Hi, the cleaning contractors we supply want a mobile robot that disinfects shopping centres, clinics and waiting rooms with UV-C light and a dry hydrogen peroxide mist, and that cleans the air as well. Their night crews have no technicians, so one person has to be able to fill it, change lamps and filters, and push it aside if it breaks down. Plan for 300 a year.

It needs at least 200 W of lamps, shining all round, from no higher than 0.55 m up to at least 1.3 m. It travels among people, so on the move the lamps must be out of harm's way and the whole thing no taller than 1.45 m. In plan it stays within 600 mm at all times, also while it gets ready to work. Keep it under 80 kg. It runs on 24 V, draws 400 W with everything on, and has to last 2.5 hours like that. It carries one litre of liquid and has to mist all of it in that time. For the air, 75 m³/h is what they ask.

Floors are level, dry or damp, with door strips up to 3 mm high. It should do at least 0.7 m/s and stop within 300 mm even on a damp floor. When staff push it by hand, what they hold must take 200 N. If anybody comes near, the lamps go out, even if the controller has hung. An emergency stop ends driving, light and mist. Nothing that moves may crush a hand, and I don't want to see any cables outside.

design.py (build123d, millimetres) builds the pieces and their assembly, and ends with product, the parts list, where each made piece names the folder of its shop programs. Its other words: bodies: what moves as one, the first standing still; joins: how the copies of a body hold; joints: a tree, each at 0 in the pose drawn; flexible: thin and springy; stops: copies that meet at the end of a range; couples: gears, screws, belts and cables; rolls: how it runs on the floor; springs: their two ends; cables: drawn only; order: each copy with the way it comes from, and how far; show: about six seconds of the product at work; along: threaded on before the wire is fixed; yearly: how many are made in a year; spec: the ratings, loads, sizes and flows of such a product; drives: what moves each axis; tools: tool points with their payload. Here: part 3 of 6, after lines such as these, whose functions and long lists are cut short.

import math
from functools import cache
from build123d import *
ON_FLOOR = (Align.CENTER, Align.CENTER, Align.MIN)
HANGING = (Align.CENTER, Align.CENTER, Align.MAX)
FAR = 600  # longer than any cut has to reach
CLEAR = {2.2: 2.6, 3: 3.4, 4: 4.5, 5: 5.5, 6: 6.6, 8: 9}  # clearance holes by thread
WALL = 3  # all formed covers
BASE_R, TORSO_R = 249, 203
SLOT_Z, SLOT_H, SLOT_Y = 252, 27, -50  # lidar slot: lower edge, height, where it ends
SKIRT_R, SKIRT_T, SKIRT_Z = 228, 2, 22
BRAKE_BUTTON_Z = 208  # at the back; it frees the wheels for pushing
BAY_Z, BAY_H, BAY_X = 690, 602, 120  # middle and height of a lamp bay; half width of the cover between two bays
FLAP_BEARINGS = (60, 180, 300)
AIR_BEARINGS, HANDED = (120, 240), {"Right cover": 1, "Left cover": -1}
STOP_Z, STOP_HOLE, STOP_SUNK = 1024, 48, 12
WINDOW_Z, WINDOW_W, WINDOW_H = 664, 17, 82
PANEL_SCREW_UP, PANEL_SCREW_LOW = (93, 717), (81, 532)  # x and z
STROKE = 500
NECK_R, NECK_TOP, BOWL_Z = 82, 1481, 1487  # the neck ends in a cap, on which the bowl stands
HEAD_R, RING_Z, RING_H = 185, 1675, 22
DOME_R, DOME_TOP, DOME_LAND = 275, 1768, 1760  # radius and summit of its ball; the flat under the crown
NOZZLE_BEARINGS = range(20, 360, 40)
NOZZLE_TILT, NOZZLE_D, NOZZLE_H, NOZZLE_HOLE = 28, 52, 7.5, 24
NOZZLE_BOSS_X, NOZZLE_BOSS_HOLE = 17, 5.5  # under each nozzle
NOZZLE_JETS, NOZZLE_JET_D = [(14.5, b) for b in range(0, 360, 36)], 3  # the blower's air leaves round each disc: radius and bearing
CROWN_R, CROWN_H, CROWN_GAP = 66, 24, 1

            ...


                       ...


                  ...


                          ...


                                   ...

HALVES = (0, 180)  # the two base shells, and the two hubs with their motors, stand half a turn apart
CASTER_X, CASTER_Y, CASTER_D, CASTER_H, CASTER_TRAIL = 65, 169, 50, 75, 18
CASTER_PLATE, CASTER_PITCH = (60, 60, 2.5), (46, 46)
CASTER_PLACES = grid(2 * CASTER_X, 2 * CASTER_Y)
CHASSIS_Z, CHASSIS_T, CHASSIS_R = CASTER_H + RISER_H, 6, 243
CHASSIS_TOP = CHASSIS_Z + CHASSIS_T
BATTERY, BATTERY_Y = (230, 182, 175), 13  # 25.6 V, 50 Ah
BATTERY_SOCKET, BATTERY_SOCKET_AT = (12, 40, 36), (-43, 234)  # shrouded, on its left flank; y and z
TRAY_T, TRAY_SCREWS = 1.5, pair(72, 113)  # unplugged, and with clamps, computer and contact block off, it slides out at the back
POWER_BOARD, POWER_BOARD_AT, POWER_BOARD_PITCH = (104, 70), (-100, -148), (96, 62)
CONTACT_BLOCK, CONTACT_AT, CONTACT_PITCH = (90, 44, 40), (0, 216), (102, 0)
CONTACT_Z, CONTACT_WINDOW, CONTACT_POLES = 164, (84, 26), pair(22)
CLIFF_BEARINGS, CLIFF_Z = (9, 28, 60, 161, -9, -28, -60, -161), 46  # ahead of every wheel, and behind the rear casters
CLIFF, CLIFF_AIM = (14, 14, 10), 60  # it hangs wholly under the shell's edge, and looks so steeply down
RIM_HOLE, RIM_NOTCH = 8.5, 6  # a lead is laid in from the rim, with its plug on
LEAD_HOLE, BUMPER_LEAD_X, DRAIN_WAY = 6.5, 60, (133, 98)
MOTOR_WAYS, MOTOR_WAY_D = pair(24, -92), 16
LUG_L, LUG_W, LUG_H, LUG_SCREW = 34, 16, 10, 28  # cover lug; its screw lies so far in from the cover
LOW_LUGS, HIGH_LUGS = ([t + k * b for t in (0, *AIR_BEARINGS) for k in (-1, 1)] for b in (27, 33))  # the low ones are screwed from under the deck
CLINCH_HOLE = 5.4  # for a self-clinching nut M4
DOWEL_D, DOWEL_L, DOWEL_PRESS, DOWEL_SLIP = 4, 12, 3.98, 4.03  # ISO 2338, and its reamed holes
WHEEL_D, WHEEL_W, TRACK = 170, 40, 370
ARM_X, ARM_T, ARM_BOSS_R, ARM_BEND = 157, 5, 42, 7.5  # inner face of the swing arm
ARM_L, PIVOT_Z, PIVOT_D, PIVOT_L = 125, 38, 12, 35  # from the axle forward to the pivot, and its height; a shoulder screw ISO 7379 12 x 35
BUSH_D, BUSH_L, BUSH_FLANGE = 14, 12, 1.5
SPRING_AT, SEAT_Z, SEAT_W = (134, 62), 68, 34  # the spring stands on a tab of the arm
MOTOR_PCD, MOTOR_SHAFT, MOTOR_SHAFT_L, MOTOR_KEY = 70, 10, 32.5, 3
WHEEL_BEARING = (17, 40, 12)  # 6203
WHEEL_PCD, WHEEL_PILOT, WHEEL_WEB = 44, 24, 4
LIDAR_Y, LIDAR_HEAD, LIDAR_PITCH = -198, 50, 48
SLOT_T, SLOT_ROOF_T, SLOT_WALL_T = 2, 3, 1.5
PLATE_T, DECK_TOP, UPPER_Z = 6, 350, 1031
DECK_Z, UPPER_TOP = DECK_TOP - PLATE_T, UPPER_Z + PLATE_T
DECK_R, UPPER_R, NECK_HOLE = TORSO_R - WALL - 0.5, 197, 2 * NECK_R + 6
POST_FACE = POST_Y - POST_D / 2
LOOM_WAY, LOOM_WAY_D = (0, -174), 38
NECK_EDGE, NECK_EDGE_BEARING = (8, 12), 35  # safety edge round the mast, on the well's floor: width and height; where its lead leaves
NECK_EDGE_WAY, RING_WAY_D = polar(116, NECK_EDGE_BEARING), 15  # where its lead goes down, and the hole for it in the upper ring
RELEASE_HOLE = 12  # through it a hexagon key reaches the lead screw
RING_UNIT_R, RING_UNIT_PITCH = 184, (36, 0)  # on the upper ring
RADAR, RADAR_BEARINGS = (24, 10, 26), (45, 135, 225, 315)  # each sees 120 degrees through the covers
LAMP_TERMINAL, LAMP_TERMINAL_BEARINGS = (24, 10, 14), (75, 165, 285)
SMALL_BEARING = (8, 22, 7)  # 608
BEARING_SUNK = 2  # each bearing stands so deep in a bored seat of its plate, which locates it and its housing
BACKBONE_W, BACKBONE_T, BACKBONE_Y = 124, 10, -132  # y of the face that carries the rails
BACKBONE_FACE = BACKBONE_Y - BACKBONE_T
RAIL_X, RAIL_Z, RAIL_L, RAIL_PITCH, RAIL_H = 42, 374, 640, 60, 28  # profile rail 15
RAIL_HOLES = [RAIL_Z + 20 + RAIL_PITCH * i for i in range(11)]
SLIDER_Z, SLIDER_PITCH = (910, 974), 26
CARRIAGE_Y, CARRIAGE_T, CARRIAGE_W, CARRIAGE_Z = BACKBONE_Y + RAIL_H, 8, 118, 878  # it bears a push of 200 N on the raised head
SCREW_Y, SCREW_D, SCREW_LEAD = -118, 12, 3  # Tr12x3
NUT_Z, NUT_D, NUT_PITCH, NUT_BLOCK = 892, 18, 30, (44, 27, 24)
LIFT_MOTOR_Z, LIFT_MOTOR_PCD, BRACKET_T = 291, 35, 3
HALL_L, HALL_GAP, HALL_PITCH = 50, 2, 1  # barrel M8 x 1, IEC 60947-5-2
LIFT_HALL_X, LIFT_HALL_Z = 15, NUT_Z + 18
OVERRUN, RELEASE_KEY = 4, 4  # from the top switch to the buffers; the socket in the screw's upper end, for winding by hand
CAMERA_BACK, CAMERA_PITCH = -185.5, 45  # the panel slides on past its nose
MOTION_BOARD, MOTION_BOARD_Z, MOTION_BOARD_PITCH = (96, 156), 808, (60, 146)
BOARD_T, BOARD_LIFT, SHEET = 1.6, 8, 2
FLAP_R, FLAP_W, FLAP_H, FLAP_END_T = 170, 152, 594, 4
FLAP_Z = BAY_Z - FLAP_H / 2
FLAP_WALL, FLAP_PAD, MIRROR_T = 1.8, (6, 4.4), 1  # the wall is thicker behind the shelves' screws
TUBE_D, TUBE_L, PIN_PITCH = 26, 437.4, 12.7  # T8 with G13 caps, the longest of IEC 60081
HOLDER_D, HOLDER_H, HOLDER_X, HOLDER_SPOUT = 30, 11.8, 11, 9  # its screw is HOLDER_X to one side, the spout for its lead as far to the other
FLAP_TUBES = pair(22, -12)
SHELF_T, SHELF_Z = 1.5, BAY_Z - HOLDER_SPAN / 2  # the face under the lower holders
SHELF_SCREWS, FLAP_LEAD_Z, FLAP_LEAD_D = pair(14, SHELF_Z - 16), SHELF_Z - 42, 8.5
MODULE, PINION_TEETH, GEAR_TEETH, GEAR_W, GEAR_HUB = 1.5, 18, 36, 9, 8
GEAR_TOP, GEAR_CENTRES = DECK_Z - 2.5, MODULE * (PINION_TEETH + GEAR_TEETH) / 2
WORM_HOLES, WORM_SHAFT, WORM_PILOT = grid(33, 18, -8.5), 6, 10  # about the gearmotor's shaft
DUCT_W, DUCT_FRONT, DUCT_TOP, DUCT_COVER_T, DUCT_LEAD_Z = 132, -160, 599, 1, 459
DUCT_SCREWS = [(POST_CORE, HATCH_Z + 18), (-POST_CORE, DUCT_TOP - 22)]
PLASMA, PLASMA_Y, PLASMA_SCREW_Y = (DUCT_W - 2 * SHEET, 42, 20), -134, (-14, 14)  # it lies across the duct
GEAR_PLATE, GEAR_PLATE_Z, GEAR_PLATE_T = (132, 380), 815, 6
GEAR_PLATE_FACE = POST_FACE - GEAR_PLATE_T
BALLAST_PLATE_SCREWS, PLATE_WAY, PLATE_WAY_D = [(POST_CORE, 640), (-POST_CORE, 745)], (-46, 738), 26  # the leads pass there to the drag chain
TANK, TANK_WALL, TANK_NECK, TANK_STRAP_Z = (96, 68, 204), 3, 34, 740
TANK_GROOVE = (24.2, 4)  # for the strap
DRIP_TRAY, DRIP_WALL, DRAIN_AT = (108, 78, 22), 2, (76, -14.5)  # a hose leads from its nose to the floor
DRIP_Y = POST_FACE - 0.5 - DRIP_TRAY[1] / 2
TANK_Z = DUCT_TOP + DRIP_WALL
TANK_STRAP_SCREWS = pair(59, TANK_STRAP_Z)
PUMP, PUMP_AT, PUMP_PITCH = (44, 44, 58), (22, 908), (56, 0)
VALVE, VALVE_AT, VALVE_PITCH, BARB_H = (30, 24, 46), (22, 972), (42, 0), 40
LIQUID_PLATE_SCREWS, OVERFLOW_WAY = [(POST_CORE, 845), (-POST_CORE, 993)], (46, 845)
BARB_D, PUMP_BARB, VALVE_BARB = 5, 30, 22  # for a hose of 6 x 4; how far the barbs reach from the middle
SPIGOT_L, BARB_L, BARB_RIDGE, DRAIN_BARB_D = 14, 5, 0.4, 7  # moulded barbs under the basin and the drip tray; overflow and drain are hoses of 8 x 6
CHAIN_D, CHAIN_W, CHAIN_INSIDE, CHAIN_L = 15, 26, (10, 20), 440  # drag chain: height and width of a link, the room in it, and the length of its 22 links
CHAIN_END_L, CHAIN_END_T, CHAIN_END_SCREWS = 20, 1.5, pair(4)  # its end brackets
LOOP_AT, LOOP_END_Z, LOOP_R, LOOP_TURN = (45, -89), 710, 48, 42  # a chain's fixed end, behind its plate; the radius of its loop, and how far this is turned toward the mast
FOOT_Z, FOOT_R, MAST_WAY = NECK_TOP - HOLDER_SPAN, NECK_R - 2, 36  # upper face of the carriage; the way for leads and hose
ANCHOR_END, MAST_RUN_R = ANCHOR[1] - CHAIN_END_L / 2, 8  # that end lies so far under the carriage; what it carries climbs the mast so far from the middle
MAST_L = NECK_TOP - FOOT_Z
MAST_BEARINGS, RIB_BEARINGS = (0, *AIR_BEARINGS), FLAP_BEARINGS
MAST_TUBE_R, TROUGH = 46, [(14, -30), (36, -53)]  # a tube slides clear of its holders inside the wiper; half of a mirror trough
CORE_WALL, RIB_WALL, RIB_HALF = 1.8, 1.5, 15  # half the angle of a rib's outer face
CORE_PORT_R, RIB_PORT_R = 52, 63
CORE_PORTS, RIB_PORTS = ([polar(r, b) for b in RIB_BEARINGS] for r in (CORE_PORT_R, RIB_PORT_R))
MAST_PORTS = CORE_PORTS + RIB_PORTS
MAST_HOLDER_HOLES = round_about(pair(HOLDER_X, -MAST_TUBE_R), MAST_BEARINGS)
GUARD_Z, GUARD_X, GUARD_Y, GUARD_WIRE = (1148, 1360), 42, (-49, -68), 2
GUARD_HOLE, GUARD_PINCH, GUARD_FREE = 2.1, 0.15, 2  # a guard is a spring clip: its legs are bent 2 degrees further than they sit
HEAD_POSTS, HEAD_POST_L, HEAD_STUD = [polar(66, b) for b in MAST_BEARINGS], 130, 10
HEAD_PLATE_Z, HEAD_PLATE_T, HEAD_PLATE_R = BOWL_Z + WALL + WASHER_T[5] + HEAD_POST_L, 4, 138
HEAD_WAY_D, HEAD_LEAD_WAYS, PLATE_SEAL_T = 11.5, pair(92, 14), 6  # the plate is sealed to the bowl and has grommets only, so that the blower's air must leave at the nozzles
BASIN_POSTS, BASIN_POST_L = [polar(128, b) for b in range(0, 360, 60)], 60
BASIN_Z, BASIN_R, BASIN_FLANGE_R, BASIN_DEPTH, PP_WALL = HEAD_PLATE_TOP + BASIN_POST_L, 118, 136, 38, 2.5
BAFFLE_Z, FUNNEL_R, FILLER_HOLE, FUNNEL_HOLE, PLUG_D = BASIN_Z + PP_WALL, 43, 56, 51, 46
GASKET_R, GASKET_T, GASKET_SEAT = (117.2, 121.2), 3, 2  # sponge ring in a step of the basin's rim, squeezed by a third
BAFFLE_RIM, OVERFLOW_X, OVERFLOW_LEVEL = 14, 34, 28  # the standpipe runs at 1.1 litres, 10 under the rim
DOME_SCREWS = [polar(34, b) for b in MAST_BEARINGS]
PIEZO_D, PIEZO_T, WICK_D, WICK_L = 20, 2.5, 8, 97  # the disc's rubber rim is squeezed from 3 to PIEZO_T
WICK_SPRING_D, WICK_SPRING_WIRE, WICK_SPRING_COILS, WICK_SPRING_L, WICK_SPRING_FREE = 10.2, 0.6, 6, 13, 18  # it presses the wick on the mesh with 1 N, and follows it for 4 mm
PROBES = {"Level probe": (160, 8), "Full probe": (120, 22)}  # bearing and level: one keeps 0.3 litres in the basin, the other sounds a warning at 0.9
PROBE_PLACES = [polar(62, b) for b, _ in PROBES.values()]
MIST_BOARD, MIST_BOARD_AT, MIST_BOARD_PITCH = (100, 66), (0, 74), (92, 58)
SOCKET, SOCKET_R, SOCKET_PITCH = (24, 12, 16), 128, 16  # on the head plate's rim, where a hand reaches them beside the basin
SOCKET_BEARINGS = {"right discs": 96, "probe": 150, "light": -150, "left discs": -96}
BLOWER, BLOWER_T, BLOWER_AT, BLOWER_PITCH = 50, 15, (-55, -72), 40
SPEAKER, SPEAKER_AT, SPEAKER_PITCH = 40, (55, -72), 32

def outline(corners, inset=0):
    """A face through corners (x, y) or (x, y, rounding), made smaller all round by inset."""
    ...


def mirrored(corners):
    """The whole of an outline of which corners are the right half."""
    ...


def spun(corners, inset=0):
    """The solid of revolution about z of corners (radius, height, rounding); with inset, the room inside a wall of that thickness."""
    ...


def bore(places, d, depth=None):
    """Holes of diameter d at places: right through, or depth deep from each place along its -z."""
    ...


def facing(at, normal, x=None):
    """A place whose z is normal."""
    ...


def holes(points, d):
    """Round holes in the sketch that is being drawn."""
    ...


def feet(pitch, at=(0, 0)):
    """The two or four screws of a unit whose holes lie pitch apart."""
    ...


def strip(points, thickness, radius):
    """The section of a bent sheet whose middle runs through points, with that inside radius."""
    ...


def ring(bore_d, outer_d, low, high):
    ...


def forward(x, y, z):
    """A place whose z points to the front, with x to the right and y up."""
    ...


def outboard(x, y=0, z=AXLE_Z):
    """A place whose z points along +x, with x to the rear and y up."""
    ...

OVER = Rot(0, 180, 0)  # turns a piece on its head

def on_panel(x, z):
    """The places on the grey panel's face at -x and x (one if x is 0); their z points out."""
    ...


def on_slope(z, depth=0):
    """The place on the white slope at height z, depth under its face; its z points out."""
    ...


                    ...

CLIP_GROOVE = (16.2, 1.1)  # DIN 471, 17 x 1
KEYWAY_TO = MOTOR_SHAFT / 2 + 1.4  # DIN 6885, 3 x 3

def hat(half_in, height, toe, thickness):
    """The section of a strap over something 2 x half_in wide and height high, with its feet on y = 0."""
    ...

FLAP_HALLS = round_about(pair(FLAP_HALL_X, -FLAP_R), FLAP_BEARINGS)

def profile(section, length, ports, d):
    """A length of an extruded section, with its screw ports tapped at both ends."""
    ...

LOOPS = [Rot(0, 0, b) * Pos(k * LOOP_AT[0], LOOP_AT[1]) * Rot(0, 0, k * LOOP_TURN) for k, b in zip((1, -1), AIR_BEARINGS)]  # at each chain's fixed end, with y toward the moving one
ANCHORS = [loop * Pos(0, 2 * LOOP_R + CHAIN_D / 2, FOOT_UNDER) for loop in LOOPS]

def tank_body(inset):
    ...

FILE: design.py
def make_tank():
    with BuildPart() as tank:
        add(tank_body(0))
        add(tank_body(TANK_WALL), mode=Mode.SUBTRACT)
        bore([(0, 0, TANK[2] + 21)], 24, 10)
    return tank.part


def make_tank_strap():
    with BuildPart() as strap:
        with BuildSketch(Plane.XZ):
            add(hat(TANK[0] / 2 + 0.5, TANK[1] - TANK_GROOVE[1], GEAR_PLATE[0] / 2, SHEET))
        extrude(amount=12, both=True)
        bore(pair(TANK_STRAP_SCREWS[1][0]), CLEAR[4])
    return strap.part


def spigot_line(z, d=BARB_D):
    """A hose barb under a floor at z, from its bore out and up to its root."""
    tip, r = z - SPIGOT_L, d / 2
    return [(r - 1, tip), (r - 0.1, tip), (r + BARB_RIDGE, tip + BARB_L), (r, tip + BARB_L), (r, z)]


def drain(x, y, floor, wall, rise=0):
    """Adds a barb for the wide hose under a floor, and over it a standpipe of that height."""
    r, top = DRAIN_BARB_D / 2, floor + wall + rise
    pipe = [(r + 0.9, floor), (r + 0.9, floor + wall), (r + 0.6, top)] if rise else [(r, top)]
    with Locations((x, y)):
        add(spun([(0, floor - SPIGOT_L), *spigot_line(floor, DRAIN_BARB_D)[1:], *pipe, (0, top)]))
    with Locations((x, y, floor - SPIGOT_L)):
        Cone(r - 1, r - 0.6, top - floor + SPIGOT_L, align=ON_FLOOR, mode=Mode.SUBTRACT)


def tray_body(inset):
    w, d = DRIP_TRAY[0] / 2, DRIP_TRAY[1] / 2
    with BuildPart() as body:
        with BuildSketch(Plane.XY.offset(DRIP_TRAY[2])):
            add(outline([(-w, d, 12), (w, d, 12), (w, 12, 10), (DRAIN_AT[0] + 26, DRAIN_AT[1] - 1.5, 10), (w - 4, -d, 20), (-w, -d, 12)], inset))
        extrude(amount=inset - DRIP_TRAY[2], taper=1)
        fillet(body.edges().group_by(Axis.Z)[0], 4 - inset)
    return body.part


def make_drip_tray():
    with BuildPart() as tray:
        add(tray_body(0))
        add(tray_body(DRIP_WALL), mode=Mode.SUBTRACT)
        drain(*DRAIN_AT, 0, DRIP_WALL)
    return tray.part


# ======== Mast and head

def trough_corners():
    return round_about([(-x, y) for x, y in TROUGH[::-1]] + TROUGH, MAST_BEARINGS)


def core_section():
    with BuildSketch() as section:
        add(outline(trough_corners()))
        add(outline(trough_corners(), CORE_WALL), mode=Mode.SUBTRACT)
        with Locations(*CORE_PORTS):
            Circle(4.3)
        holes(CORE_PORTS, 3.3)
    return section.sketch


def make_mast_core():
    return profile(core_section(), MAST_L, CORE_PORTS, 4)


def rib_section():
    heel = round_about(TROUGH[1:], [-RIB_BEARINGS[0]])[0]
    edge = polar(NECK_R, -RIB_HALF)
    with BuildSketch() as solid:
        add(outline(mirrored([(-heel[0], heel[1]), (-edge[0], edge[1]), (-edge[0], -2 * NECK_R)])))
        Circle(NECK_R, mode=Mode.INTERSECT)
        fillet([v for v in solid.vertices() if v.Y < heel[1] - 1], 3)
    with BuildSketch() as section:
        add(solid.sketch)
        add(offset(solid.sketch, -RIB_WALL, kind=Kind.INTERSECTION, mode=Mode.PRIVATE), mode=Mode.SUBTRACT)
        with Locations((0, -RIB_PORT_R)):
            Circle(4.3)
        holes([(0, -RIB_PORT_R)], 3.3)
    return section.sketch


GUARD_HOLES = [Rot(0, 0, -k * RIB_BEARINGS[0]) * forward(k * GUARD_X, GUARD_Y[0] - 10, z - FOOT_Z) for k in (-1, 1) for z in GUARD_Z]


@cache
def make_mast_rib():
    with BuildPart() as rib:
        add(profile(rib_section(), MAST_L, [(0, -RIB_PORT_R)], 4))
        bore(GUARD_HOLES, GUARD_HOLE, 11)
    return rib.part


GUARD_BEND = 4


@cache
def make_tube_guard():
    x = GUARD_X - GUARD_PINCH
    with BuildPart() as guard:
        with BuildLine() as wire:
            FilletPolyline((-x, GUARD_Y[0]), (-x, GUARD_Y[1]), (x, GUARD_Y[1]), (x, GUARD_Y[0]), radius=GUARD_BEND)
        with BuildSketch(Plane((-x, GUARD_Y[0], 0), z_dir=(0, -1, 0))):
            Circle(GUARD_WIRE / 2)
        sweep(path=wire.line)
    return guard.part


def make_mast_cap():
    with BuildPart() as plate:
        with BuildSketch():
            Circle(NECK_R)
            holes([(0, 0)], MAST_WAY)
            holes(MAST_PORTS + MAST_HOLDER_HOLES, CLEAR[4])
            holes(HEAD_POSTS, 5)
        extrude(amount=PLATE_T)
    return plate.part


SOCKET_SCREWS = round_about(pair(SOCKET_PITCH / 2, -SOCKET_R), SOCKET_BEARINGS.values())
HEAD_WAYS = [(0, 0), (OVERFLOW_X, 0), *HEAD_LEAD_WAYS]


def make_head_plate():
    with BuildPart() as plate:
        with BuildSketch():
            Circle(HEAD_PLATE_R)
            holes(HEAD_WAYS, HEAD_WAY_D)
            holes([BLOWER_AT], BLOWER - 4)
            holes([SPEAKER_AT], SPEAKER - 5)
            holes(HEAD_POSTS, CLEAR[5])
            holes(SOCKET_SCREWS, CLEAR[3])
            holes(BASIN_POSTS + grid(BLOWER_PITCH, BLOWER_PITCH, *BLOWER_AT), 4)
            holes(feet(MIST_BOARD_PITCH, MIST_BOARD_AT) + grid(SPEAKER_PITCH, SPEAKER_PITCH, *SPEAKER_AT), 3)
        extrude(amount=HEAD_PLATE_T)
    return plate.part


RING_BORE = HEAD_R - 7


def make_light_ring():
    """Its lip centres it in the bowl; the dome rests on it."""
    lip = HEAD_R - WALL - 1
    return spun([(RING_BORE, -3), (lip, -3), (lip, 0, 0.6), (HEAD_R, 0), (HEAD_R - 0.4, RING_H), (HEAD_R - 3.6, RING_H), (HEAD_R - 4, 2.5, 0.6), (RING_BORE, 2.5)])


def basin_line():
    step, seat = GASKET_R[1] + 0.2, PP_WALL - GASKET_SEAT
    return [*spigot_line(-BASIN_DEPTH), (BASIN_R - 6, -BASIN_DEPTH, 8), (BASIN_R + 2, -GASKET_SEAT), (step + 2.2, -GASKET_SEAT), (step + 2.3, 0), (BASIN_FLANGE_R, 0), (BASIN_FLANGE_R, PP_WALL),
            (step + 0.1, PP_WALL), (step, seat), (BASIN_R - 1, seat), (BASIN_R - 8, PP_WALL - BASIN_DEPTH, 5.5), (1.75, PP_WALL - BASIN_DEPTH)]


def make_basin():
    """Its flange lies on z = 0; the hoses go on the barbs under its floor, with their clips behind the ridges."""
    with BuildPart() as basin:
        add(spun(basin_line()))
        drain(OVERFLOW_X, 0, -BASIN_DEPTH, PP_WALL, OVERFLOW_LEVEL)
        bore(BASIN_POSTS, CLEAR[4])
    return basin.part


FUNNEL_H = DOME_LAND - WALL - BAFFLE_Z
FUNNEL_ROOM = [(0, 0), (FUNNEL_R - PP_WALL + 1.5, 0), (FUNNEL_R - PP_WALL, FUNNEL_H - PP_WALL), (0, FUNNEL_H - PP_WALL)]


def make_baffle():
    """The basin's lid, with slots for the wicks and the filler funnel that carries the dome. A lip below and a rim above lead splashes back."""
    lip, rim = BASIN_R - 4, BASIN_R + 2
    with BuildPart() as baffle:
        add(spun([(0, 0), (lip, 0, 0.6), (lip + 0.2, -6), (lip + 1.6, -6), (lip + 1.8, 0, 0.6), (BASIN_FLANGE_R, 0), (BASIN_FLANGE_R, PP_WALL), (rim + 1.8, PP_WALL, 0.6), (rim + 1.55, PP_WALL + BAFFLE_RIM),
                  (rim + 0.25, PP_WALL + BAFFLE_RIM), (rim, PP_WALL, 0.6), (FUNNEL_R + 1.5, PP_WALL, 2), (FUNNEL_R, FUNNEL_H, 2), (0, FUNNEL_H)]))
        add(spun(FUNNEL_ROOM), mode=Mode.SUBTRACT)
        with Locations(*[(*p, FUNNEL_H - 1) for p in DOME_SCREWS]):
            Cone(3, 3.2, 7, align=HANGING)
        bore(DOME_SCREWS, 2.3)
        bore([(0, 0)], FUNNEL_HOLE)
        bore(BASIN_POSTS, CLEAR[4])
        bore(PROBE_PLACES, 8.3)
        with BuildSketch():
            with PolarLocations(94, len(NOZZLE_BEARINGS), NOZZLE_BEARINGS[0] - 90):
                SlotOverall(36, WICK_D + 3)
        extrude(amount=PP_WALL, mode=Mode.SUBTRACT)
    return baffle.part


def make_crown():
    """The filler cap; its hollow plug squeezes the rubber ring in the funnel by a fifth."""
    r, top = PLUG_D / 2, CROWN_H - PP_WALL
    return spun([(0, CROWN_H), (CROWN_R - 0.6, CROWN_H, 6), (CROWN_R, 0), (CROWN_R - PP_WALL, 0), (CROWN_R - PP_WALL - 0.6, top, 3.5), (r + 0.3, top, 1), (r, -8), (r - 0.6, -9), (r - 1.4, -9), (r - 1.7, top, 1), (0, top)])


NOZZLE_SAG = (NOZZLE_D / 2) ** 2 / (2 * DOME_R)  # its rim touches the dome so far under the dome's face at its middle
PIEZO_SEAT = NOZZLE_H - 2
HOLDER_FLANGE_R, HOLDER_FLANGE_Z, HOLDER_FLANGE_T, DISC_LEAD = 21, -WALL - 0.9, 2, 7.3
HOLDER_FLANGE_W, CUP_FLOOR, CUP_WALL, GUIDE_END = 26, -15, 1.6, -26  # the flange leaves the dome's air ways open
JET_PLACES = [polar(r, b) for r, b in NOZZLE_JETS]


def sleeve_bore(z): return PIEZO_D / 2 + 0.2 + (PIEZO_SEAT - z) * tan(0.6)


@cache
def make_nozzle():
    r, sleeve = NOZZLE_D / 2, NOZZLE_HOLE / 2 - 0.15
    bosses = [(x, y, HOLDER_FLANGE_Z) for x, y in pair(NOZZLE_BOSS_X)]
    with BuildPart() as nozzle:
        add(spun([(3.5, PIEZO_SEAT), (3.5, PIEZO_SEAT + 0.6), (8, NOZZLE_H), (r - 0.6, NOZZLE_H, 4), (r, 0.2 - NOZZLE_SAG), (r - 2, 0.2 - NOZZLE_SAG), (r - 2.5, PIEZO_SEAT, 2),
                  (sleeve, PIEZO_SEAT, 0.6), (sleeve - 0.1, -3), (sleeve_bore(-3), -3), (sleeve_bore(PIEZO_SEAT), PIEZO_SEAT)]))
        with Locations(*bosses):
            Cone(2.4, 2.6, PIEZO_SEAT + 0.5 - HOLDER_FLANGE_Z, align=ON_FLOOR)
        with Locations(*bosses):  # pilots for the screws
            Cone(0.93, 0.8, 8.5, align=ON_FLOOR, mode=Mode.SUBTRACT)
        with Locations(*[(*p, PIEZO_SEAT) for p in JET_PLACES]):
            Cone(NOZZLE_JET_D / 2 + 0.1, NOZZLE_JET_D / 2, NOZZLE_H - PIEZO_SEAT, align=ON_FLOOR, mode=Mode.SUBTRACT)
    return nozzle.part


@cache
def make_wick_holder():
    """Screwed to the nozzle from inside the dome: it squeezes the piezo disc's rim and traps the dome. The wick slides in its guide, and the wick's spring stands in its cup.."""
    top, z, under, low = PIEZO_SEAT - PIEZO_T, HOLDER_FLANGE_Z, HOLDER_FLANGE_Z - HOLDER_FLANGE_T, CUP_FLOOR - CUP_WALL
    r, root, guide = sleeve_bore(top - 0.4) - 0.15, sleeve_bore(z) - 0.15, WICK_D / 2 + 0.2
    with BuildPart() as holder:
        with BuildSketch(Plane.XY.offset(under)):
            SlotOverall(2 * HOLDER_FLANGE_R, HOLDER_FLANGE_W)
            holes([(0, 0)], 2 * r - 1)
        extrude(amount=HOLDER_FLANGE_T)
        add(spun([(guide, CUP_FLOOR), (r - 1.7, CUP_FLOOR), (r - 1.5, top), (r - 0.4, top), (r, top - 0.4), (root, z), (root, under), (root - 0.15, low, 1), (guide + 1.6, low, 0.4),
                  (guide + 1.45, GUIDE_END), (guide + 0.15, GUIDE_END)]))
        bore([(0, -DISC_LEAD, CUP_FLOOR)], 2, CUP_WALL)  # the disc's lead
        bore(pair(NOZZLE_BOSS_X), CLEAR[2.2])
    return holder.part


@cache
def make_wick_spring():
    return ring(WICK_SPRING_D - 2 * WICK_SPRING_WIRE, WICK_SPRING_D, 0, WICK_SPRING_L)


def bare_board(size, pitch):
    with BuildPart() as board:
        with BuildSketch():
            Rectangle(*size)
            holes(feet(pitch), 3.2)
        extrude(amount=BOARD_T)
    return board.part


def make_power_board():
    return bare_board(POWER_BOARD, POWER_BOARD_PITCH)


def make_motion_board():
    return bare_board(MOTION_BOARD, MOTION_BOARD_PITCH)


def make_mist_board():
    return bare_board(MIST_BOARD, MIST_BOARD_PITCH)


# ======== Bought parts, modelled simply

def hexagon(across_flats, low, high, mode=Mode.ADD):
    with BuildSketch(Plane.XY.offset(low)) as face:
        RegularPolygon(across_flats / 2, 6, major_radius=False)
    extrude(face.sketch, amount=high - low, mode=mode)

HEADS = {"ISO4762": {3: (5.5, 3, 2.5), 4: (7, 4, 3), 5: (8.5, 5, 4), 6: (10, 6, 5), 8: (13, 8, 6)},  # across, high, key
         "ISO7380": {3: (5.7, 1.65, 2), 4: (7.6, 2.2, 2.5), 5: (9.5, 2.75, 3), 6: (10.5, 3.3, 4)},
         "TAPPING": {2.2: (4.2, 1.8, 1.5), 2.9: (5.5, 2.4, 2), 4.2: (8, 3.5, 3)}, "ISO10642": {5: (11.2, 0, 3)}, "ISO4026": {4: (4, 0, 2)}}


@cache
def make_screw(name):
    kind, size = name.split()
    d, length = map(float, size.lstrip("M").split("x"))
    across, high, key = HEADS[kind][d]
    r, R = d / 2, across / 2
    head = {"ISO4762": [(r, 0), (R, 0), (R, high)], "ISO10642": [(r, r - R), (R, 0)], "ISO4026": [(r, 0)]}.get(kind, [(r, 0), (R, 0), (R, 0.25 * high), (0.62 * R, high)])
    tip = [(0.3, -length), (r, 0.8 * d - length)] if kind == "TAPPING" else [(0.78 * r, -length), (r, 0.12 * d - length)]
    with BuildPart() as screw:
        add(spun([(0, -length), *tip, *head, (0, high)]))
        hexagon(key, high - (0.6 * high or 2), high, Mode.SUBTRACT)
    return screw.part


@cache
def make_nut(d, across_flats, high, collar=0):
    with BuildPart() as nut:
        hexagon(across_flats, 0, high - collar)
        if collar:  # nylon insert
            Cylinder(0.46 * across_flats, high, align=ON_FLOOR)
        bore([(0, 0)], d)
    return nut.part


@cache
def make_shoulder_screw(d, length, thread, thread_l, head_d, head_h):
    with BuildPart() as screw:
        add(spun([(0, -length - thread_l), (thread / 2, -length - thread_l), (thread / 2, -length), (d / 2 - 0.02, -length), (d / 2 - 0.02, 0), (head_d / 2, 0), (head_d / 2, head_h), (0, head_h)]))
        hexagon(d / 2, head_h / 2, head_h, Mode.SUBTRACT)
    return screw.part


@cache
def make_standoff(d, length, across_flats, stud):
    with BuildPart() as standoff:
        hexagon(across_flats, 0, length)
        Cylinder(d / 2, stud, align=HANGING)
        bore([(0, 0, length)], d, min(length - 2, 2.5 * d))
    return standoff.part


@cache
def make_sleeve(bore_d, outer_d, length):
    return ring(bore_d, outer_d, 0, length)


@cache
def make_hose_clip(d):
    """A spring band, which opens to pass a barb's ridge; its ears are left out"""
    with BuildPart() as clip:
        add(ring(d, d + 1.2, 0, 4))
        Box(d, 0.8, FAR, align=(Align.MIN, Align.CENTER, Align.CENTER), mode=Mode.SUBTRACT)
    return clip.part


@cache
def make_disc(d, high):
    return spun([(0, 0), (d / 2, 0), (d / 2, high), (0, high)])


@cache
def make_inner_ring(size):
    return ring(size[0], size[0] + 0.32 * (size[1] - size[0]), 0, size[2])


@cache
def make_outer_ring(size):
    d, D, w = size
    seal, lip = (d + 0.32 * (D - d)) / 2 + 0.2, D / 2 - 0.12 * (D - d)
    return spun([(seal, 0.4), (lip, 0.4), (lip, 0), (D / 2, 0), (D / 2, w), (lip, w), (lip, w - 0.4), (seal, w - 0.4)])


@cache
def make_pivot_bush():
    return spun([(PIVOT_D / 2 + 0.02, -BUSH_L), (BUSH_D / 2 + 0.015, -BUSH_L), (BUSH_D / 2 + 0.015, 0), (10, 0), (10, BUSH_FLANGE), (PIVOT_D / 2 + 0.02, BUSH_FLANGE)])


@cache
def make_circlip():
    with BuildPart() as clip:
        add(ring(CLIP_GROOVE[0], CLIP_GROOVE[0] + 4.6, -1, 0))
        Box(3, 20, 5, align=(Align.CENTER, Align.MIN, Align.CENTER), mode=Mode.SUBTRACT)
    return clip.part


@cache
def make_buffer(high):
    return spun([(0, -PLATE_T), (2, -PLATE_T), (2, 0), (7.5, 0), (7.5, high, 1.5), (0, high)])


GROMMETS = {"Motor grommet": (MOTOR_WAY_D, CHASSIS_T), "Loom grommet": (LOOM_WAY_D, PLATE_T), "Flap grommet": (FLAP_LEAD_D, MIRROR_T + FLAP_WALL),  # hole, wall
            "Plate grommet": (PLATE_WAY_D, GEAR_PLATE_T), "Foot grommet": (MAST_WAY, CARRIAGE_T), "Cap grommet": (MAST_WAY, PLATE_T), "Rim grommet": (RIM_HOLE, CHASSIS_T),
            "Duct grommet": (LEAD_HOLE, DUCT_COVER_T), "Well grommet": (RIM_HOLE, WALL), "Ring grommet": (RING_WAY_D, PLATE_T), "Head grommet": (HEAD_WAY_D, HEAD_PLATE_T)}


@cache
def make_grommet(hole, wall, lip=1.5):
    """Its groove takes a wall that lies under z = 0; lip is what it takes off the hole's radius."""
    r = hole / 2
    return spun([(r - lip, -wall - 1.5), (r, -wall - 1.5), (r + 0.8, -wall), (r, -wall), (r, 0), (r + 2, 0), (r + 2, 1.5, 0.7), (r - lip, 1.5)])


def make_release_plug():
    r = RELEASE_HOLE / 2
    return spun([(0, -WALL - 1.5), (r, -WALL - 1.5), (r + 0.8, -WALL), (r, -WALL), (r, 0), (r + 2, 0), (r + 2, 1.5, 0.7), (0, 1.5)])


def make_neck_edge():
    r, (w, h) = NECK_HOLE / 2, NECK_EDGE
    return spun([(r, 0), (r + w, 0), (r + w, h, 3.5), (r, h, 3.5)])


@cache
def make_wick_retainer():
    """Its teeth bite into the felt."""
    return spun([(WICK_D / 2 - 0.2, 1), (WICK_D / 2 - 0.2, 0.7), (WICK_D / 2 + 0.5, 0), (6, 0), (6, 0.3), (WICK_D / 2 + 0.6, 0.3)])


@cache
def make_battery_pad():
    return spun([(0, 0), (10, 0), (8.4, -3), (0, -3)])


@cache
def make_clinch_nut():
    return spun([(2, -0.9), (CLINCH_HOLE / 2, -0.9), (CLINCH_HOLE / 2, 0), (3.95, 0), (3.95, 2), (2, 2)])


@cache
def make_chain_bracket():
    """A drag chain's end link, with its back on z = 0 and the chain along y. The teeth of its tie comb are left out"""
    with BuildPart() as bracket:
        Box(CHAIN_W, CHAIN_END_L, CHAIN_D, align=ON_FLOOR)
        with Locations((0, 0, CHAIN_END_T)):
            Box(CHAIN_INSIDE[1], CHAIN_END_L, CHAIN_D, align=ON_FLOOR, mode=Mode.SUBTRACT)
        bore(CHAIN_END_SCREWS, CLEAR[3])
    return bracket.part


@cache
def make_caster_plate():
    with BuildPart() as plate:
        with BuildSketch():
            RectangleRounded(*CASTER_PLATE[:2], 6)
            holes(grid(*CASTER_PITCH), CLEAR[6])
        extrude(amount=-CASTER_PLATE[2])
        add(spun([(0, -2), (15, -2), (19, -6.5), (5, -6.5), (5, -14.2), (7.5, -14.2), (5, -16.5), (0, -16.5)]))  # race and king pin
    return plate.part


CASTER_AXLE = (-CASTER_TRAIL, 0, CASTER_D / 2 - CASTER_H)


@cache
def make_caster_fork():
    with BuildPart() as fork:
        with BuildSketch(Plane.YZ):
            add(strip([(-14.25, -80), (-14.25, -12.75), (14.25, -12.75), (14.25, -80)], 2.5, 3.5))
        extrude(amount=60, both=True)
        with BuildSketch(Plane.XZ):
            add(outline([(20, -11), (-20, -11), (-28, -56, 7), (-12, -60, 8), (20, -18)]))
        extrude(amount=30, both=True, mode=Mode.INTERSECT)
        add(spun([(0, -11.5), (21, -11.5), (19, -6.7), (0, -6.7)]))
        bore([(0, 0, 0)], 10.2, 20)
        with Locations(forward(*CASTER_AXLE)):
            Cylinder(3, 33)
    return fork.part


@cache
def make_caster_wheel():
    r = CASTER_D / 2
    return spun([(3.1, -12.8), (8, -12.8), (8, -6), (16, -6), (17, -10), (r, -10, 3), (r, 10, 3), (17, 10), (16, 6), (8, 6), (8, 12.8), (3.1, 12.8)])


RIM_R = WHEEL_D / 2 - 12


@cache
def make_wheel_rim():
    """z runs outboard from its inner face."""
    web = WHEEL_W - WHEEL_WEB
    with BuildPart() as rim:
        add(spun([(RIM_R - 3, 0), (RIM_R, 0), (RIM_R, WHEEL_W), (WHEEL_PILOT / 2, WHEEL_W), (WHEEL_PILOT / 2, web), (RIM_R - 3, web, 4)]))
        bore(on_circle(WHEEL_PCD), CLEAR[6])
        bore([polar(50, b) for b in range(0, 360, 60)], 24)
    return rim.part


@cache
def make_wheel_tyre():
    return spun([(RIM_R, 0), (WHEEL_D / 2, 0, 7), (WHEEL_D / 2, WHEEL_W, 7), (RIM_R, WHEEL_W)])


@cache
def make_wheel_gearbox():
    """Its flange is z = 0; the pilot ring holds the wheel's bearings in their housing."""
    with BuildPart() as box:
        with BuildSketch():
            RectangleRounded(62, 62, 5)
            holes(on_circle(MOTOR_PCD), 5)
        extrude(amount=-10)
        Cylinder(30, 52, align=HANGING)
        add(ring(WHEEL_BEARING[1] - 5, WHEEL_BEARING[1] - 0.05, 0, ARM_T))
        bore([(0, 0, 0)], 14.2, 12)
    return box.part


@cache
def make_wheel_motor():
    with BuildPart() as motor:
        with BuildSketch(Plane.XY.offset(-52)) as can:
            Rectangle(57, 57)
            chamfer(can.vertices(), 8)
        extrude(amount=-55)
        with Locations((0, 0, -80)):  # a socket on each side
            Box(68, 16, 22)
    return motor.part


@cache
def make_wheel_brake():
    return spun([(0, -107), (28, -107), (28, -114), (25, -114), (25, -117), (28, -117), (28, -132, 2), (0, -132)])


@cache
def make_wheel_encoder():
    return spun([(0, -132), (22, -132), (21, -147, 3), (0, -147)])


@cache
def make_wheel_motor_shaft():
    with BuildPart() as shaft:
        r = MOTOR_SHAFT / 2 - 0.01
        add(spun([(0, -11.8), (7, -11.8), (7, ARM_T - 3.5), (r, ARM_T - 3.5), (r, MOTOR_SHAFT_L - 0.5), (r - 0.5, MOTOR_SHAFT_L), (0, MOTOR_SHAFT_L)]))
        with Locations((0, 0, 18)):
            Box(KEYWAY_TO - 0.2, MOTOR_KEY - 0.02, 18, align=(Align.MIN, Align.CENTER, Align.CENTER))
        bore([(0, 0, MOTOR_SHAFT_L)], 4, 14)
    return shaft.part


def make_battery():
    with BuildPart() as battery:
        Box(*BATTERY, align=ON_FLOOR)
        fillet(battery.edges(), 5)
        with Locations((-BATTERY[0] / 2, BATTERY_SOCKET_AT[0] - BATTERY_Y, BATTERY_SOCKET_AT[1] - CHASSIS_TOP - TRAY_T)):
            Box(*BATTERY_SOCKET, align=(Align.MAX, Align.CENTER, Align.CENTER))
    return battery.part


FOOT_T, UNIT_LIFT = 3, 3.5


@cache
def make_unit(size, pitch, screw=4, raised=0, fins=0):
    """A cased unit on z = 0 with a lug at each end; raised lifts its case off the plate on two brackets, which have an ear for each screw."""
    w, h, deep = size
    with BuildPart() as unit:
        with Locations((0, 0, raised)):
            Box(w, h, deep, align=ON_FLOOR)
        fillet(unit.edges().filter_by(Axis.Z), 2)
        if fins:
            with Locations((0, 0, raised + deep)), GridLocations(0.8 * w / fins, 0, fins, 1):
                Box(0.4 * w / fins, h, 6, align=HANGING, mode=Mode.SUBTRACT)
        for k in (-1, 1):
            across = pitch[0] > w
            with Locations((k * (pitch[0] / 2 - 2), 0) if across else (0, k * (pitch[1] / 2 - 2))):
                Box(*((16, pitch[1] + 12) if across else (pitch[0] + 12, 16)), FOOT_T, align=ON_FLOOR)
            if raised:
                with Locations((k * (w / 2 - 1), 0)):
                    Box(2, pitch[1] + 12, raised, align=ON_FLOOR)
                with Locations((k * (w / 2 + 8), 0)):
                    Box(16, pitch[1] - 12, FOOT_T, align=ON_FLOOR, mode=Mode.SUBTRACT)
        bore(feet(pitch), CLEAR[screw])
    return unit.part


@cache
def make_charging_contact():
    with BuildPart() as pad:
        Box(30, 20, 3, align=ON_FLOOR)
        fillet(pad.edges().filter_by(Axis.Z), 3)
        Cylinder(3, 12, align=HANGING)
    return pad.part


def make_contact_block():
    with BuildPart() as block:
        add(make_unit(CONTACT_BLOCK, CONTACT_PITCH))
        bore([facing((x, CONTACT_BLOCK[1] / 2, CONTACT_Z - CHASSIS_TOP), (0, 1, 0)) for x, _ in CONTACT_POLES], 6, 12)
    return block.part


@cache
def make_cliff_sensor():
    """Its back lies on z = 0, with y up; its window is the slanted face."""
    w, h, deep = CLIFF
    with BuildPart() as sensor:
        with BuildSketch(Plane.YZ):
            add(outline([(-h / 2, 0), (h / 2, 0), (h / 2, deep, 1), ((deep - 1) / tan(CLIFF_AIM) - h / 2, deep), (-h / 2, 1)]))
        extrude(amount=w / 2, both=True)
        bore([OVER], 3, 5)
    return sensor.part


def make_lidar():
    """It hangs under z = 0, and its optical head stands up in the slot."""
    with BuildPart() as lidar:
        with BuildSketch():
            RectangleRounded(60, 60, 6)
        extrude(amount=-50)
        add(spun([(0, 0), (LIDAR_HEAD / 2, 0), (LIDAR_HEAD / 2 - 1, SLOT_T + SLOT_H - 1, 2), (0, SLOT_T + SLOT_H - 1)]))
        bore(grid(LIDAR_PITCH, LIDAR_PITCH), 3, 8)
    return lidar.part


def make_camera():
    with BuildPart() as camera:
        with BuildSketch():
            SlotOverall(90, 25, rotation=90)
        extrude(amount=24)
        with BuildSketch():
            SlotOverall(WINDOW_H - 2, WINDOW_W - 2, rotation=90)
        extrude(amount=29)
        bore([(0, y, 29) for y in (-28, -12, 16, 30)], 8, 0.5)  # lenses
        bore([Pos(0, k * CAMERA_PITCH / 2) * OVER for k in (-1, 1)], 3, 5)
    return camera.part


def make_stop_body():
    with BuildPart() as body:
        add(spun([(0, -16), (11, -16), (11, 0), (14.5, 0), (14.5, 7, 1), (9, 7), (9, 0), (0, 0)]))
        with Locations((0, 0, -16)):
            Box(15, 15, 20, align=HANGING)  # two opening contacts
    return body.part


def make_stop_head():
    return spun([(0, 5), (8.9, 5), (8.9, 12), (17, 12), (18, 22, 4), (0, 24)])


@cache
def make_power_button():
    return spun([(0, -30), (8, -30), (8, -22), (11, -22), (11, 0), (12.5, 0), (11.5, 1.5), (9, 1.5), (9, 0.8), (7.5, 0.8), (7.5, 1.5), (0, 1.5)])


def rail_section(play):
    return outline(mirrored([(7.5 + play, -play), (7.5 + play, 6.7), (5.5 + play, 8.7), (5.5 + play, 10.2), (7.5 + play, 12), (7.5 + play, 15 + play)]))


@cache
def make_rail():
    """It lies on z = 0, along y from its lower end."""
    with BuildPart() as rail:
        extrude(Plane.XZ * rail_section(0), amount=-RAIL_L)
        with Locations(*[(0, z - RAIL_Z, 15) for z in RAIL_HOLES]):
            CounterBoreHole(4.5 / 2, 7.5 / 2, 5.3)
    return rail.part


@cache
def make_slider():
    with BuildPart() as slider:
        with Locations((0, 0, 4.3)):
            Box(34, 39.4, RAIL_H - 4.3, align=ON_FLOOR)
            Box(33, 61.4, RAIL_H - 5.5, align=ON_FLOOR)
        extrude(Plane.XZ * rail_section(0.1), amount=40, both=True, mode=Mode.SUBTRACT)
        bore([(*p, RAIL_H) for p in grid(SLIDER_PITCH, SLIDER_PITCH)], 4, 5)
    return slider.part


THRUST_Z, COUPLING_Z = DECK_TOP - BEARING_SUNK, LIFT_MOTOR_Z + 11
THRUST_TOP = THRUST_Z + 2 * SMALL_BEARING[2]
COUPLING_SCREWS = [(4, 4.5), (3, 23.5)]  # radius of the shaft, and height


def shaft_flat(r, low, high):
    with Locations((0, r - 0.5, low)):
        Box(2 * r, 2, high - low, align=(Align.CENTER, Align.MIN, Align.MIN), mode=Mode.SUBTRACT)


def make_lead_screw():
    """Rolled Tr12x3 with turned ends and a hexagon socket; z as in the robot."""
    top = UPPER_Z + BEARING_SUNK - SMALL_BEARING[2] - 1
    with BuildPart() as screw:
        add(spun([(0, COUPLING_Z + 16), (3, COUPLING_Z + 16), (3, THRUST_Z - 10), (4, THRUST_Z - 10), (4, THRUST_TOP), (SCREW_D / 2, THRUST_TOP), (SCREW_D / 2, top), (4, top),
                  (4, top + 11), (3.5, top + 11.5), (0, top + 11.5)]))
        shaft_flat(3, COUPLING_Z + 16, COUPLING_Z + 28)
        hexagon(RELEASE_KEY, top + 6.5, top + 11.5, Mode.SUBTRACT)
    return screw.part


def make_lead_nut():
    with BuildPart() as nut:
        with BuildSketch():
            SlotOverall(NUT_PITCH + 12, 22)
            holes(pair(NUT_PITCH / 2), CLEAR[4])
        extrude(amount=-5)
        Cylinder(NUT_D / 2, NUT_BLOCK[2], align=ON_FLOOR)
        bore([(0, 0)], SCREW_D + 0.1)
    return nut.part


def make_coupling():
    with BuildPart() as coupling:
        add(spun([(4, 0), (10, 0), (10, 9), (9, 9), (9, 19), (10, 19), (10, 28), (3, 28), (3, 14), (4, 14)]))
        bore([facing((0, 10, z), (0, 1, 0)) for _, z in COUPLING_SCREWS], 4, 10)
    return coupling.part


def make_lift_motor():
    with BuildPart() as motor:
        add(spun([(0, -8), (4.1, -8), (4.1, 2.5), (12.5, 2.5), (12.5, 0), (21, 0), (21, -32), (20.4, -32), (20.4, -99), (19, -99), (19, -115, 2), (0, -115)]))
        bore(on_circle(LIFT_MOTOR_PCD), 4, 8)
    return motor.part


def make_lift_motor_shaft():
    with BuildPart() as shaft:
        add(spun([(0, -7.8), (4, -7.8), (4, 22), (0, 22)]))
        shaft_flat(4, 22 - 12, 22)
    return shaft.part


@cache
def make_flap_motor():
    """Its shaft points along +z from the face z = 0, and the motor lies toward -x."""
    with BuildPart() as motor:
        with Locations((-8.5, 0, 0)):
            Box(46, 32, 25, align=HANGING)
        fillet(motor.edges().filter_by(Axis.Z), 3)
        with Locations(Location((-47, 0, -12.7), (0, 90, 0))):
            Cylinder(12.2, 32)
        Cylinder(WORM_PILOT / 2, 1.5, align=ON_FLOOR)
        bore(WORM_HOLES, 3, 5)
        bore([(0, 0, 2)], WORM_SHAFT + 0.2, 12)
    return motor.part


@cache
def make_flap_motor_shaft():
    with BuildPart() as shaft:
        add(spun([(0, -9.8), (WORM_SHAFT / 2, -9.8), (WORM_SHAFT / 2, 25), (0, 25)]))
        with Locations((0, 0.5 - WORM_SHAFT / 2, 25)):
            Box(6, 2, 12, align=(Align.CENTER, Align.MAX, Align.MAX), mode=Mode.SUBTRACT)
    return shaft.part


@cache
def make_uv_tube():
    r = TUBE_D / 2
    with BuildPart() as tube:
        add(spun([(0, 0.2), (r - 1, 0.2), (r - 0.5, 12), (r, 15), (r, TUBE_L - 15), (r - 0.5, TUBE_L - 12), (r - 1, TUBE_L - 0.2), (0, TUBE_L - 0.2)]))
        with Locations(*[(x, y, TUBE_L / 2) for x, y in pair(PIN_PITCH / 2)]):
            Cylinder(1.2, TUBE_L + 14)
    return tube.part


@cache
def make_lamp_holder():
    """G13: the pins go in along the slot, and a quarter turn locks them in the groove."""
    with BuildPart() as holder:
        Cylinder(HOLDER_D / 2, HOLDER_H, align=ON_FLOOR)
        add(ring(PIN_PITCH - 2.5, PIN_PITCH + 2.5, HOLDER_H - 7.1, HOLDER_H), mode=Mode.SUBTRACT)
        with Locations((0, PIN_PITCH / 2, HOLDER_H)):
            Box(2.8, HOLDER_D, 7.1, align=(Align.CENTER, Align.MAX, Align.MAX), mode=Mode.SUBTRACT)
        bore([Pos(HOLDER_X, 0) * OVER], 4, 8)
        with Locations((-HOLDER_X, 0)):  # it bushes the lead's hole, and keeps the holder from turning
            Cylinder(2.15, HOLDER_SPOUT, align=HANGING)
    return holder.part


@cache
def make_slot_nut():
    with BuildPart() as nut:
        extrude(Plane.XZ * outline(mirrored([(2.9, -0.3), (2.9, -1.8), (5.1, -1.8), (5.1, -3.3), (3.1, -5.4)])), amount=6, both=True)
        bore([(0, 0)], 4)
    return nut.part


@cache
def make_fan(size, thick, pitch):
    with BuildPart() as fan:
        with BuildSketch():
            RectangleRounded(size, size, size / 20)
            holes([(0, 0)], size - 4)
            holes(grid(pitch, pitch), CLEAR[4])
        extrude(amount=thick)
        Cylinder(size / 5, thick - 1, align=ON_FLOOR)
        Box(size - 2, 3, 2, align=ON_FLOOR)  # struts
        Box(3, size - 2, 2, align=ON_FLOOR)
        with PolarLocations(0.31 * size, 7), Locations((0, 0, thick / 2 + 1)):
            Box(0.29 * size, 0.14 * size, 1.2, rotation=(40, 0, 0))
    return fan.part


@cache
def make_plasma_module():
    with BuildPart() as module:
        Box(*PLASMA)
        with GridLocations(9.5, 0, 12, 1):  # gaps between its electrodes
            Box(8, PLASMA[1] - 4, FAR, mode=Mode.SUBTRACT)
        bore([Rot(0, 0, h) * outboard(PLASMA[0] / 2, y, 0) for h in HALVES for y in PLASMA_SCREW_Y], 3, 6)
    return module.part


@cache
def make_pad(size):
    with BuildPart() as pad:
        Box(*size, align=ON_FLOOR)
    return pad.part


@cache
def make_head_socket():
    w, d, h = SOCKET
    with BuildPart() as socket:
        Box(w, d, h, align=ON_FLOOR)
        with Locations((0, 0, h)):
            Box(w - 3, d - 3, 8, align=HANGING, mode=Mode.SUBTRACT)
        bore([Pos(*p) * OVER for p in pair(SOCKET_PITCH / 2)], 3, 6)
    return socket.part


@cache
def make_dowel():
    r = DOWEL_D / 2
    return spun([(0, 0), (r - 0.4, 0), (r, 0.4), (r, DOWEL_L - 0.4), (r - 0.4, DOWEL_L), (0, DOWEL_L)])


CAP_R = TANK_NECK / 2 + 1.9


def make_tank_cap():
    r, dip = CAP_R - 2.5, TANK_WALL - TANK[2] - 17
    return spun([(1.5, dip), (3, dip), (3, 0), (r, 0), (r, -12), (CAP_R, -12), (CAP_R, 3, 1.5), (BARB_D / 2, 3), (BARB_D / 2, 12), (1.5, 12)])


def make_cap_clip():
    with BuildPart() as clip:
        add(ring(2 * CAP_R, 2 * CAP_R + 1.4, 0, 9))
        with Locations(outboard(0, -CAP_R - 4.4, 4.5)):  # the worm
            Cylinder(4, 20)
    return clip.part


def make_speaker():
    with BuildPart() as speaker:
        with BuildSketch():
            RectangleRounded(SPEAKER, SPEAKER, 4)
            holes(grid(SPEAKER_PITCH, SPEAKER_PITCH), CLEAR[3])
        extrude(amount=2)
        add(spun([(0, 2), (18, 2), (11, 10), (11, 18), (0, 18)]))
    return speaker.part


def make_level_probe(name):
    with BuildPart() as probe:
        tip = PROBES[name][1] - BASIN_DEPTH - PP_WALL
        add(spun([(0, tip), (4, tip + 4), (4, 0), (0, 0)]))
        hexagon(13, 0, 8)
    return probe.part


def make_pump():
    with BuildPart() as pump:
        add(make_unit((*PUMP[:2], 12), PUMP_PITCH))
        Cylinder(15, BARB_H, align=ON_FLOOR)  # motor
        add(spun([(0, BARB_H - 7), (20, BARB_H - 7), (20, PUMP[2], 3), (0, PUMP[2])]))  # roller head
        with Locations(Location((0, 0, BARB_H), (90, 0, 0))):
            Cylinder(BARB_D / 2, 2 * PUMP_BARB)
    return pump.part


def make_valve():
    with BuildPart() as valve:
        add(make_unit(VALVE, VALVE_PITCH))
        Cylinder(10, VALVE[2] + 14, align=ON_FLOOR)  # coil
        with Locations(Location((0, 0, BARB_H), (90, 0, 0))):
            Cylinder(BARB_D / 2, 2 * VALVE_BARB)
    return valve.part


# ======== Where every copy lies

def each(frames, *places):
    return [frame * place for frame in frames for place in places]


def standing(points, z): return [Pos(x, y, z) for x, y in points]
def hanging(points, z): return [Pos(x, y, z) * OVER for x, y in points]
def fronting(points, y): return [forward(x, y, z) for x, z in points]


HERE = [Location()]
SIDES = [Rot(0, 0, h) for h in HALVES]  # right, then left
PIVOTS, SPRINGS = each([Pos(0, -ARM_L)], *SIDES), each([Pos(0, SPRING_AT[1])], *[side * Pos(SPRING_AT[0], 0) for side in SIDES])
CASTERS = standing(CASTER_PLACES, CASTER_H)
FORKS = each(CASTERS, Rot(0, 0, -90))  # trailing
HUB = outboard(ARM_X + ARM_T)
BAYS = [Rot(0, 0, b) * Pos(0, -FLAP_R, 0) for b in FLAP_BEARINGS]
FLAP_ENDS = each(BAYS, Location(), Pos(0, 0, 2 * BAY_Z) * OVER)  # lower, upper
FLAP_HOLDERS = each(FLAP_ENDS, *standing(FLAP_TUBES, SHELF_Z))
GEARS = each(BAYS, Pos(0, 0, GEAR_TOP) * OVER)
WORMS = each(BAYS, Pos(0, GEAR_CENTRES, DECK_TOP) * Rot(0, 0, -90) * Rot(180, 0, 0))
WORM_SHAFTS = each(WORMS, Rot(0, 0, 180 + 180 / PINION_TEETH))  # a gap faces the gear's tooth
PINIONS = each(WORM_SHAFTS, Pos(0, 0, DECK_TOP - GEAR_TOP))
LOW_HOUSINGS, HIGH_HOUSINGS = each(BAYS, Pos(0, 0, DECK_TOP)), each(BAYS + [Pos(0, SCREW_Y, 0)], Pos(0, 0, UPPER_Z) * OVER)
THRUST = Pos(0, SCREW_Y, DECK_TOP)
AIRS = [Rot(0, 0, b) for b in AIR_BEARINGS]
LIQUID_SIDE, BALLAST_SIDE = AIRS[:1], AIRS[1:]
TROUGHS = [Rot(0, 0, b) for b in MAST_BEARINGS]
MAST_HOLDERS = each(TROUGHS, Pos(0, -MAST_TUBE_R, FOOT_Z)) + each(TROUGHS, Pos(0, -MAST_TUBE_R, NECK_TOP) * OVER)
GLUE = 0.15
DECK_LUGS = [Rot(0, 0, b) * Pos(0, WALL - TORSO_R + GLUE, DECK_TOP) for b in LOW_LUGS]
RING_LUGS = [Rot(0, 0, b) * Pos(0, WALL - TORSO_R + GLUE, UPPER_Z) * OVER for b in HIGH_LUGS]
PANEL_LUGS = [Rot(0, 0, math.degrees(math.atan2(at.position.X, -at.position.Y))) * forward(0, WALL - TORSO_R + 2 * GLUE, PANEL_SCREW_LOW[1] - LUG_SCREW) * OVER for at in on_panel(*PANEL_SCREW_LOW)]
CHAIN_ENDS = each(ANCHORS, forward(0, 0, -ANCHOR_END)) + each(LOOPS, forward(0, -CHAIN_D / 2, LOOP_END_Z) * OVER)  # moving, then fixed
HANGERS = [frame * Pos(0, 0, LOOP_END_Z) * turn for frame, turn in zip(AIRS, (Location(), OVER))]
PLATE_SEATS = each(AIRS, *fronting(DUCT_SCREWS, POST_FACE - SHEET)) + each(BALLAST_SIDE, *fronting(BALLAST_PLATE_SCREWS, GEAR_PLATE_FACE)) + each(LIQUID_SIDE, *fronting(LIQUID_PLATE_SCREWS, GEAR_PLATE_FACE))
CASTER_SEATS = each(CASTERS, *hanging(grid(*CASTER_PITCH), -CASTER_PLATE[2]))
CLIFFS = [Rot(0, 0, b) * forward(0, -SKIRT_R, CLIFF_Z) for b in CLIFF_BEARINGS]
HALLS = standing(FLAP_HALLS, FLAP_Z - 3 - HALL_GAP) + [facing((LIFT_HALL_X, BACKBONE_Y - 0.5, z), (0, 1, 0)) for z in (LIFT_HALL_Z, LIFT_HALL_Z - STROKE)]
BOARD_POSTS = (standing(feet(POWER_BOARD_PITCH, POWER_BOARD_AT), CHASSIS_TOP) + fronting(feet(MOTION_BOARD_PITCH, (0, MOTION_BOARD_Z)), BACKBONE_FACE)
               + hanging(feet(MIST_BOARD_PITCH, MIST_BOARD_AT), HEAD_PLATE_Z))
STOP, BRAKE_BUTTON, WINDOW = on_slope(STOP_Z, STOP_SUNK), SIDES[1] * forward(0, -BASE_R, BRAKE_BUTTON_Z), on_panel(0, WINDOW_Z)[0]
RADARS, LAMP_TERMINALS = ([Rot(0, 0, b) * Pos(0, -RING_UNIT_R, UPPER_TOP) for b in bearings] for bearings in (RADAR_BEARINGS, LAMP_TERMINAL_BEARINGS))
TANK_AT, BARB_Y = Pos(0, GEAR_PLATE_FACE - TANK[1] / 2, TANK_Z), GEAR_PLATE_FACE - BARB_H
CAP_AT = TANK_AT * Pos(0, 0, TANK[2] + 20)
BARBS = each(LIQUID_SIDE, CAP_AT * Pos(0, 0, 12), *[Pos(x, BARB_Y, z) * end * Pos(0, 0, reach) for (x, z), reach in ((PUMP_AT, PUMP_BARB), (VALVE_AT, VALVE_BARB)) for end in (OVER, Location())])  # their tips
SPIGOTS = hanging([(0, 0), (OVERFLOW_X, 0)], BASIN_Z - BASIN_DEPTH - SPIGOT_L) + each(LIQUID_SIDE, Pos(0, DRIP_Y) * Pos(*DRAIN_AT, DUCT_TOP - SPIGOT_L) * OVER)  # feed, overflow, drain
SPIGOT_CLIPS = each(SPIGOTS, Pos(0, 0, -BARB_L - 4.5))
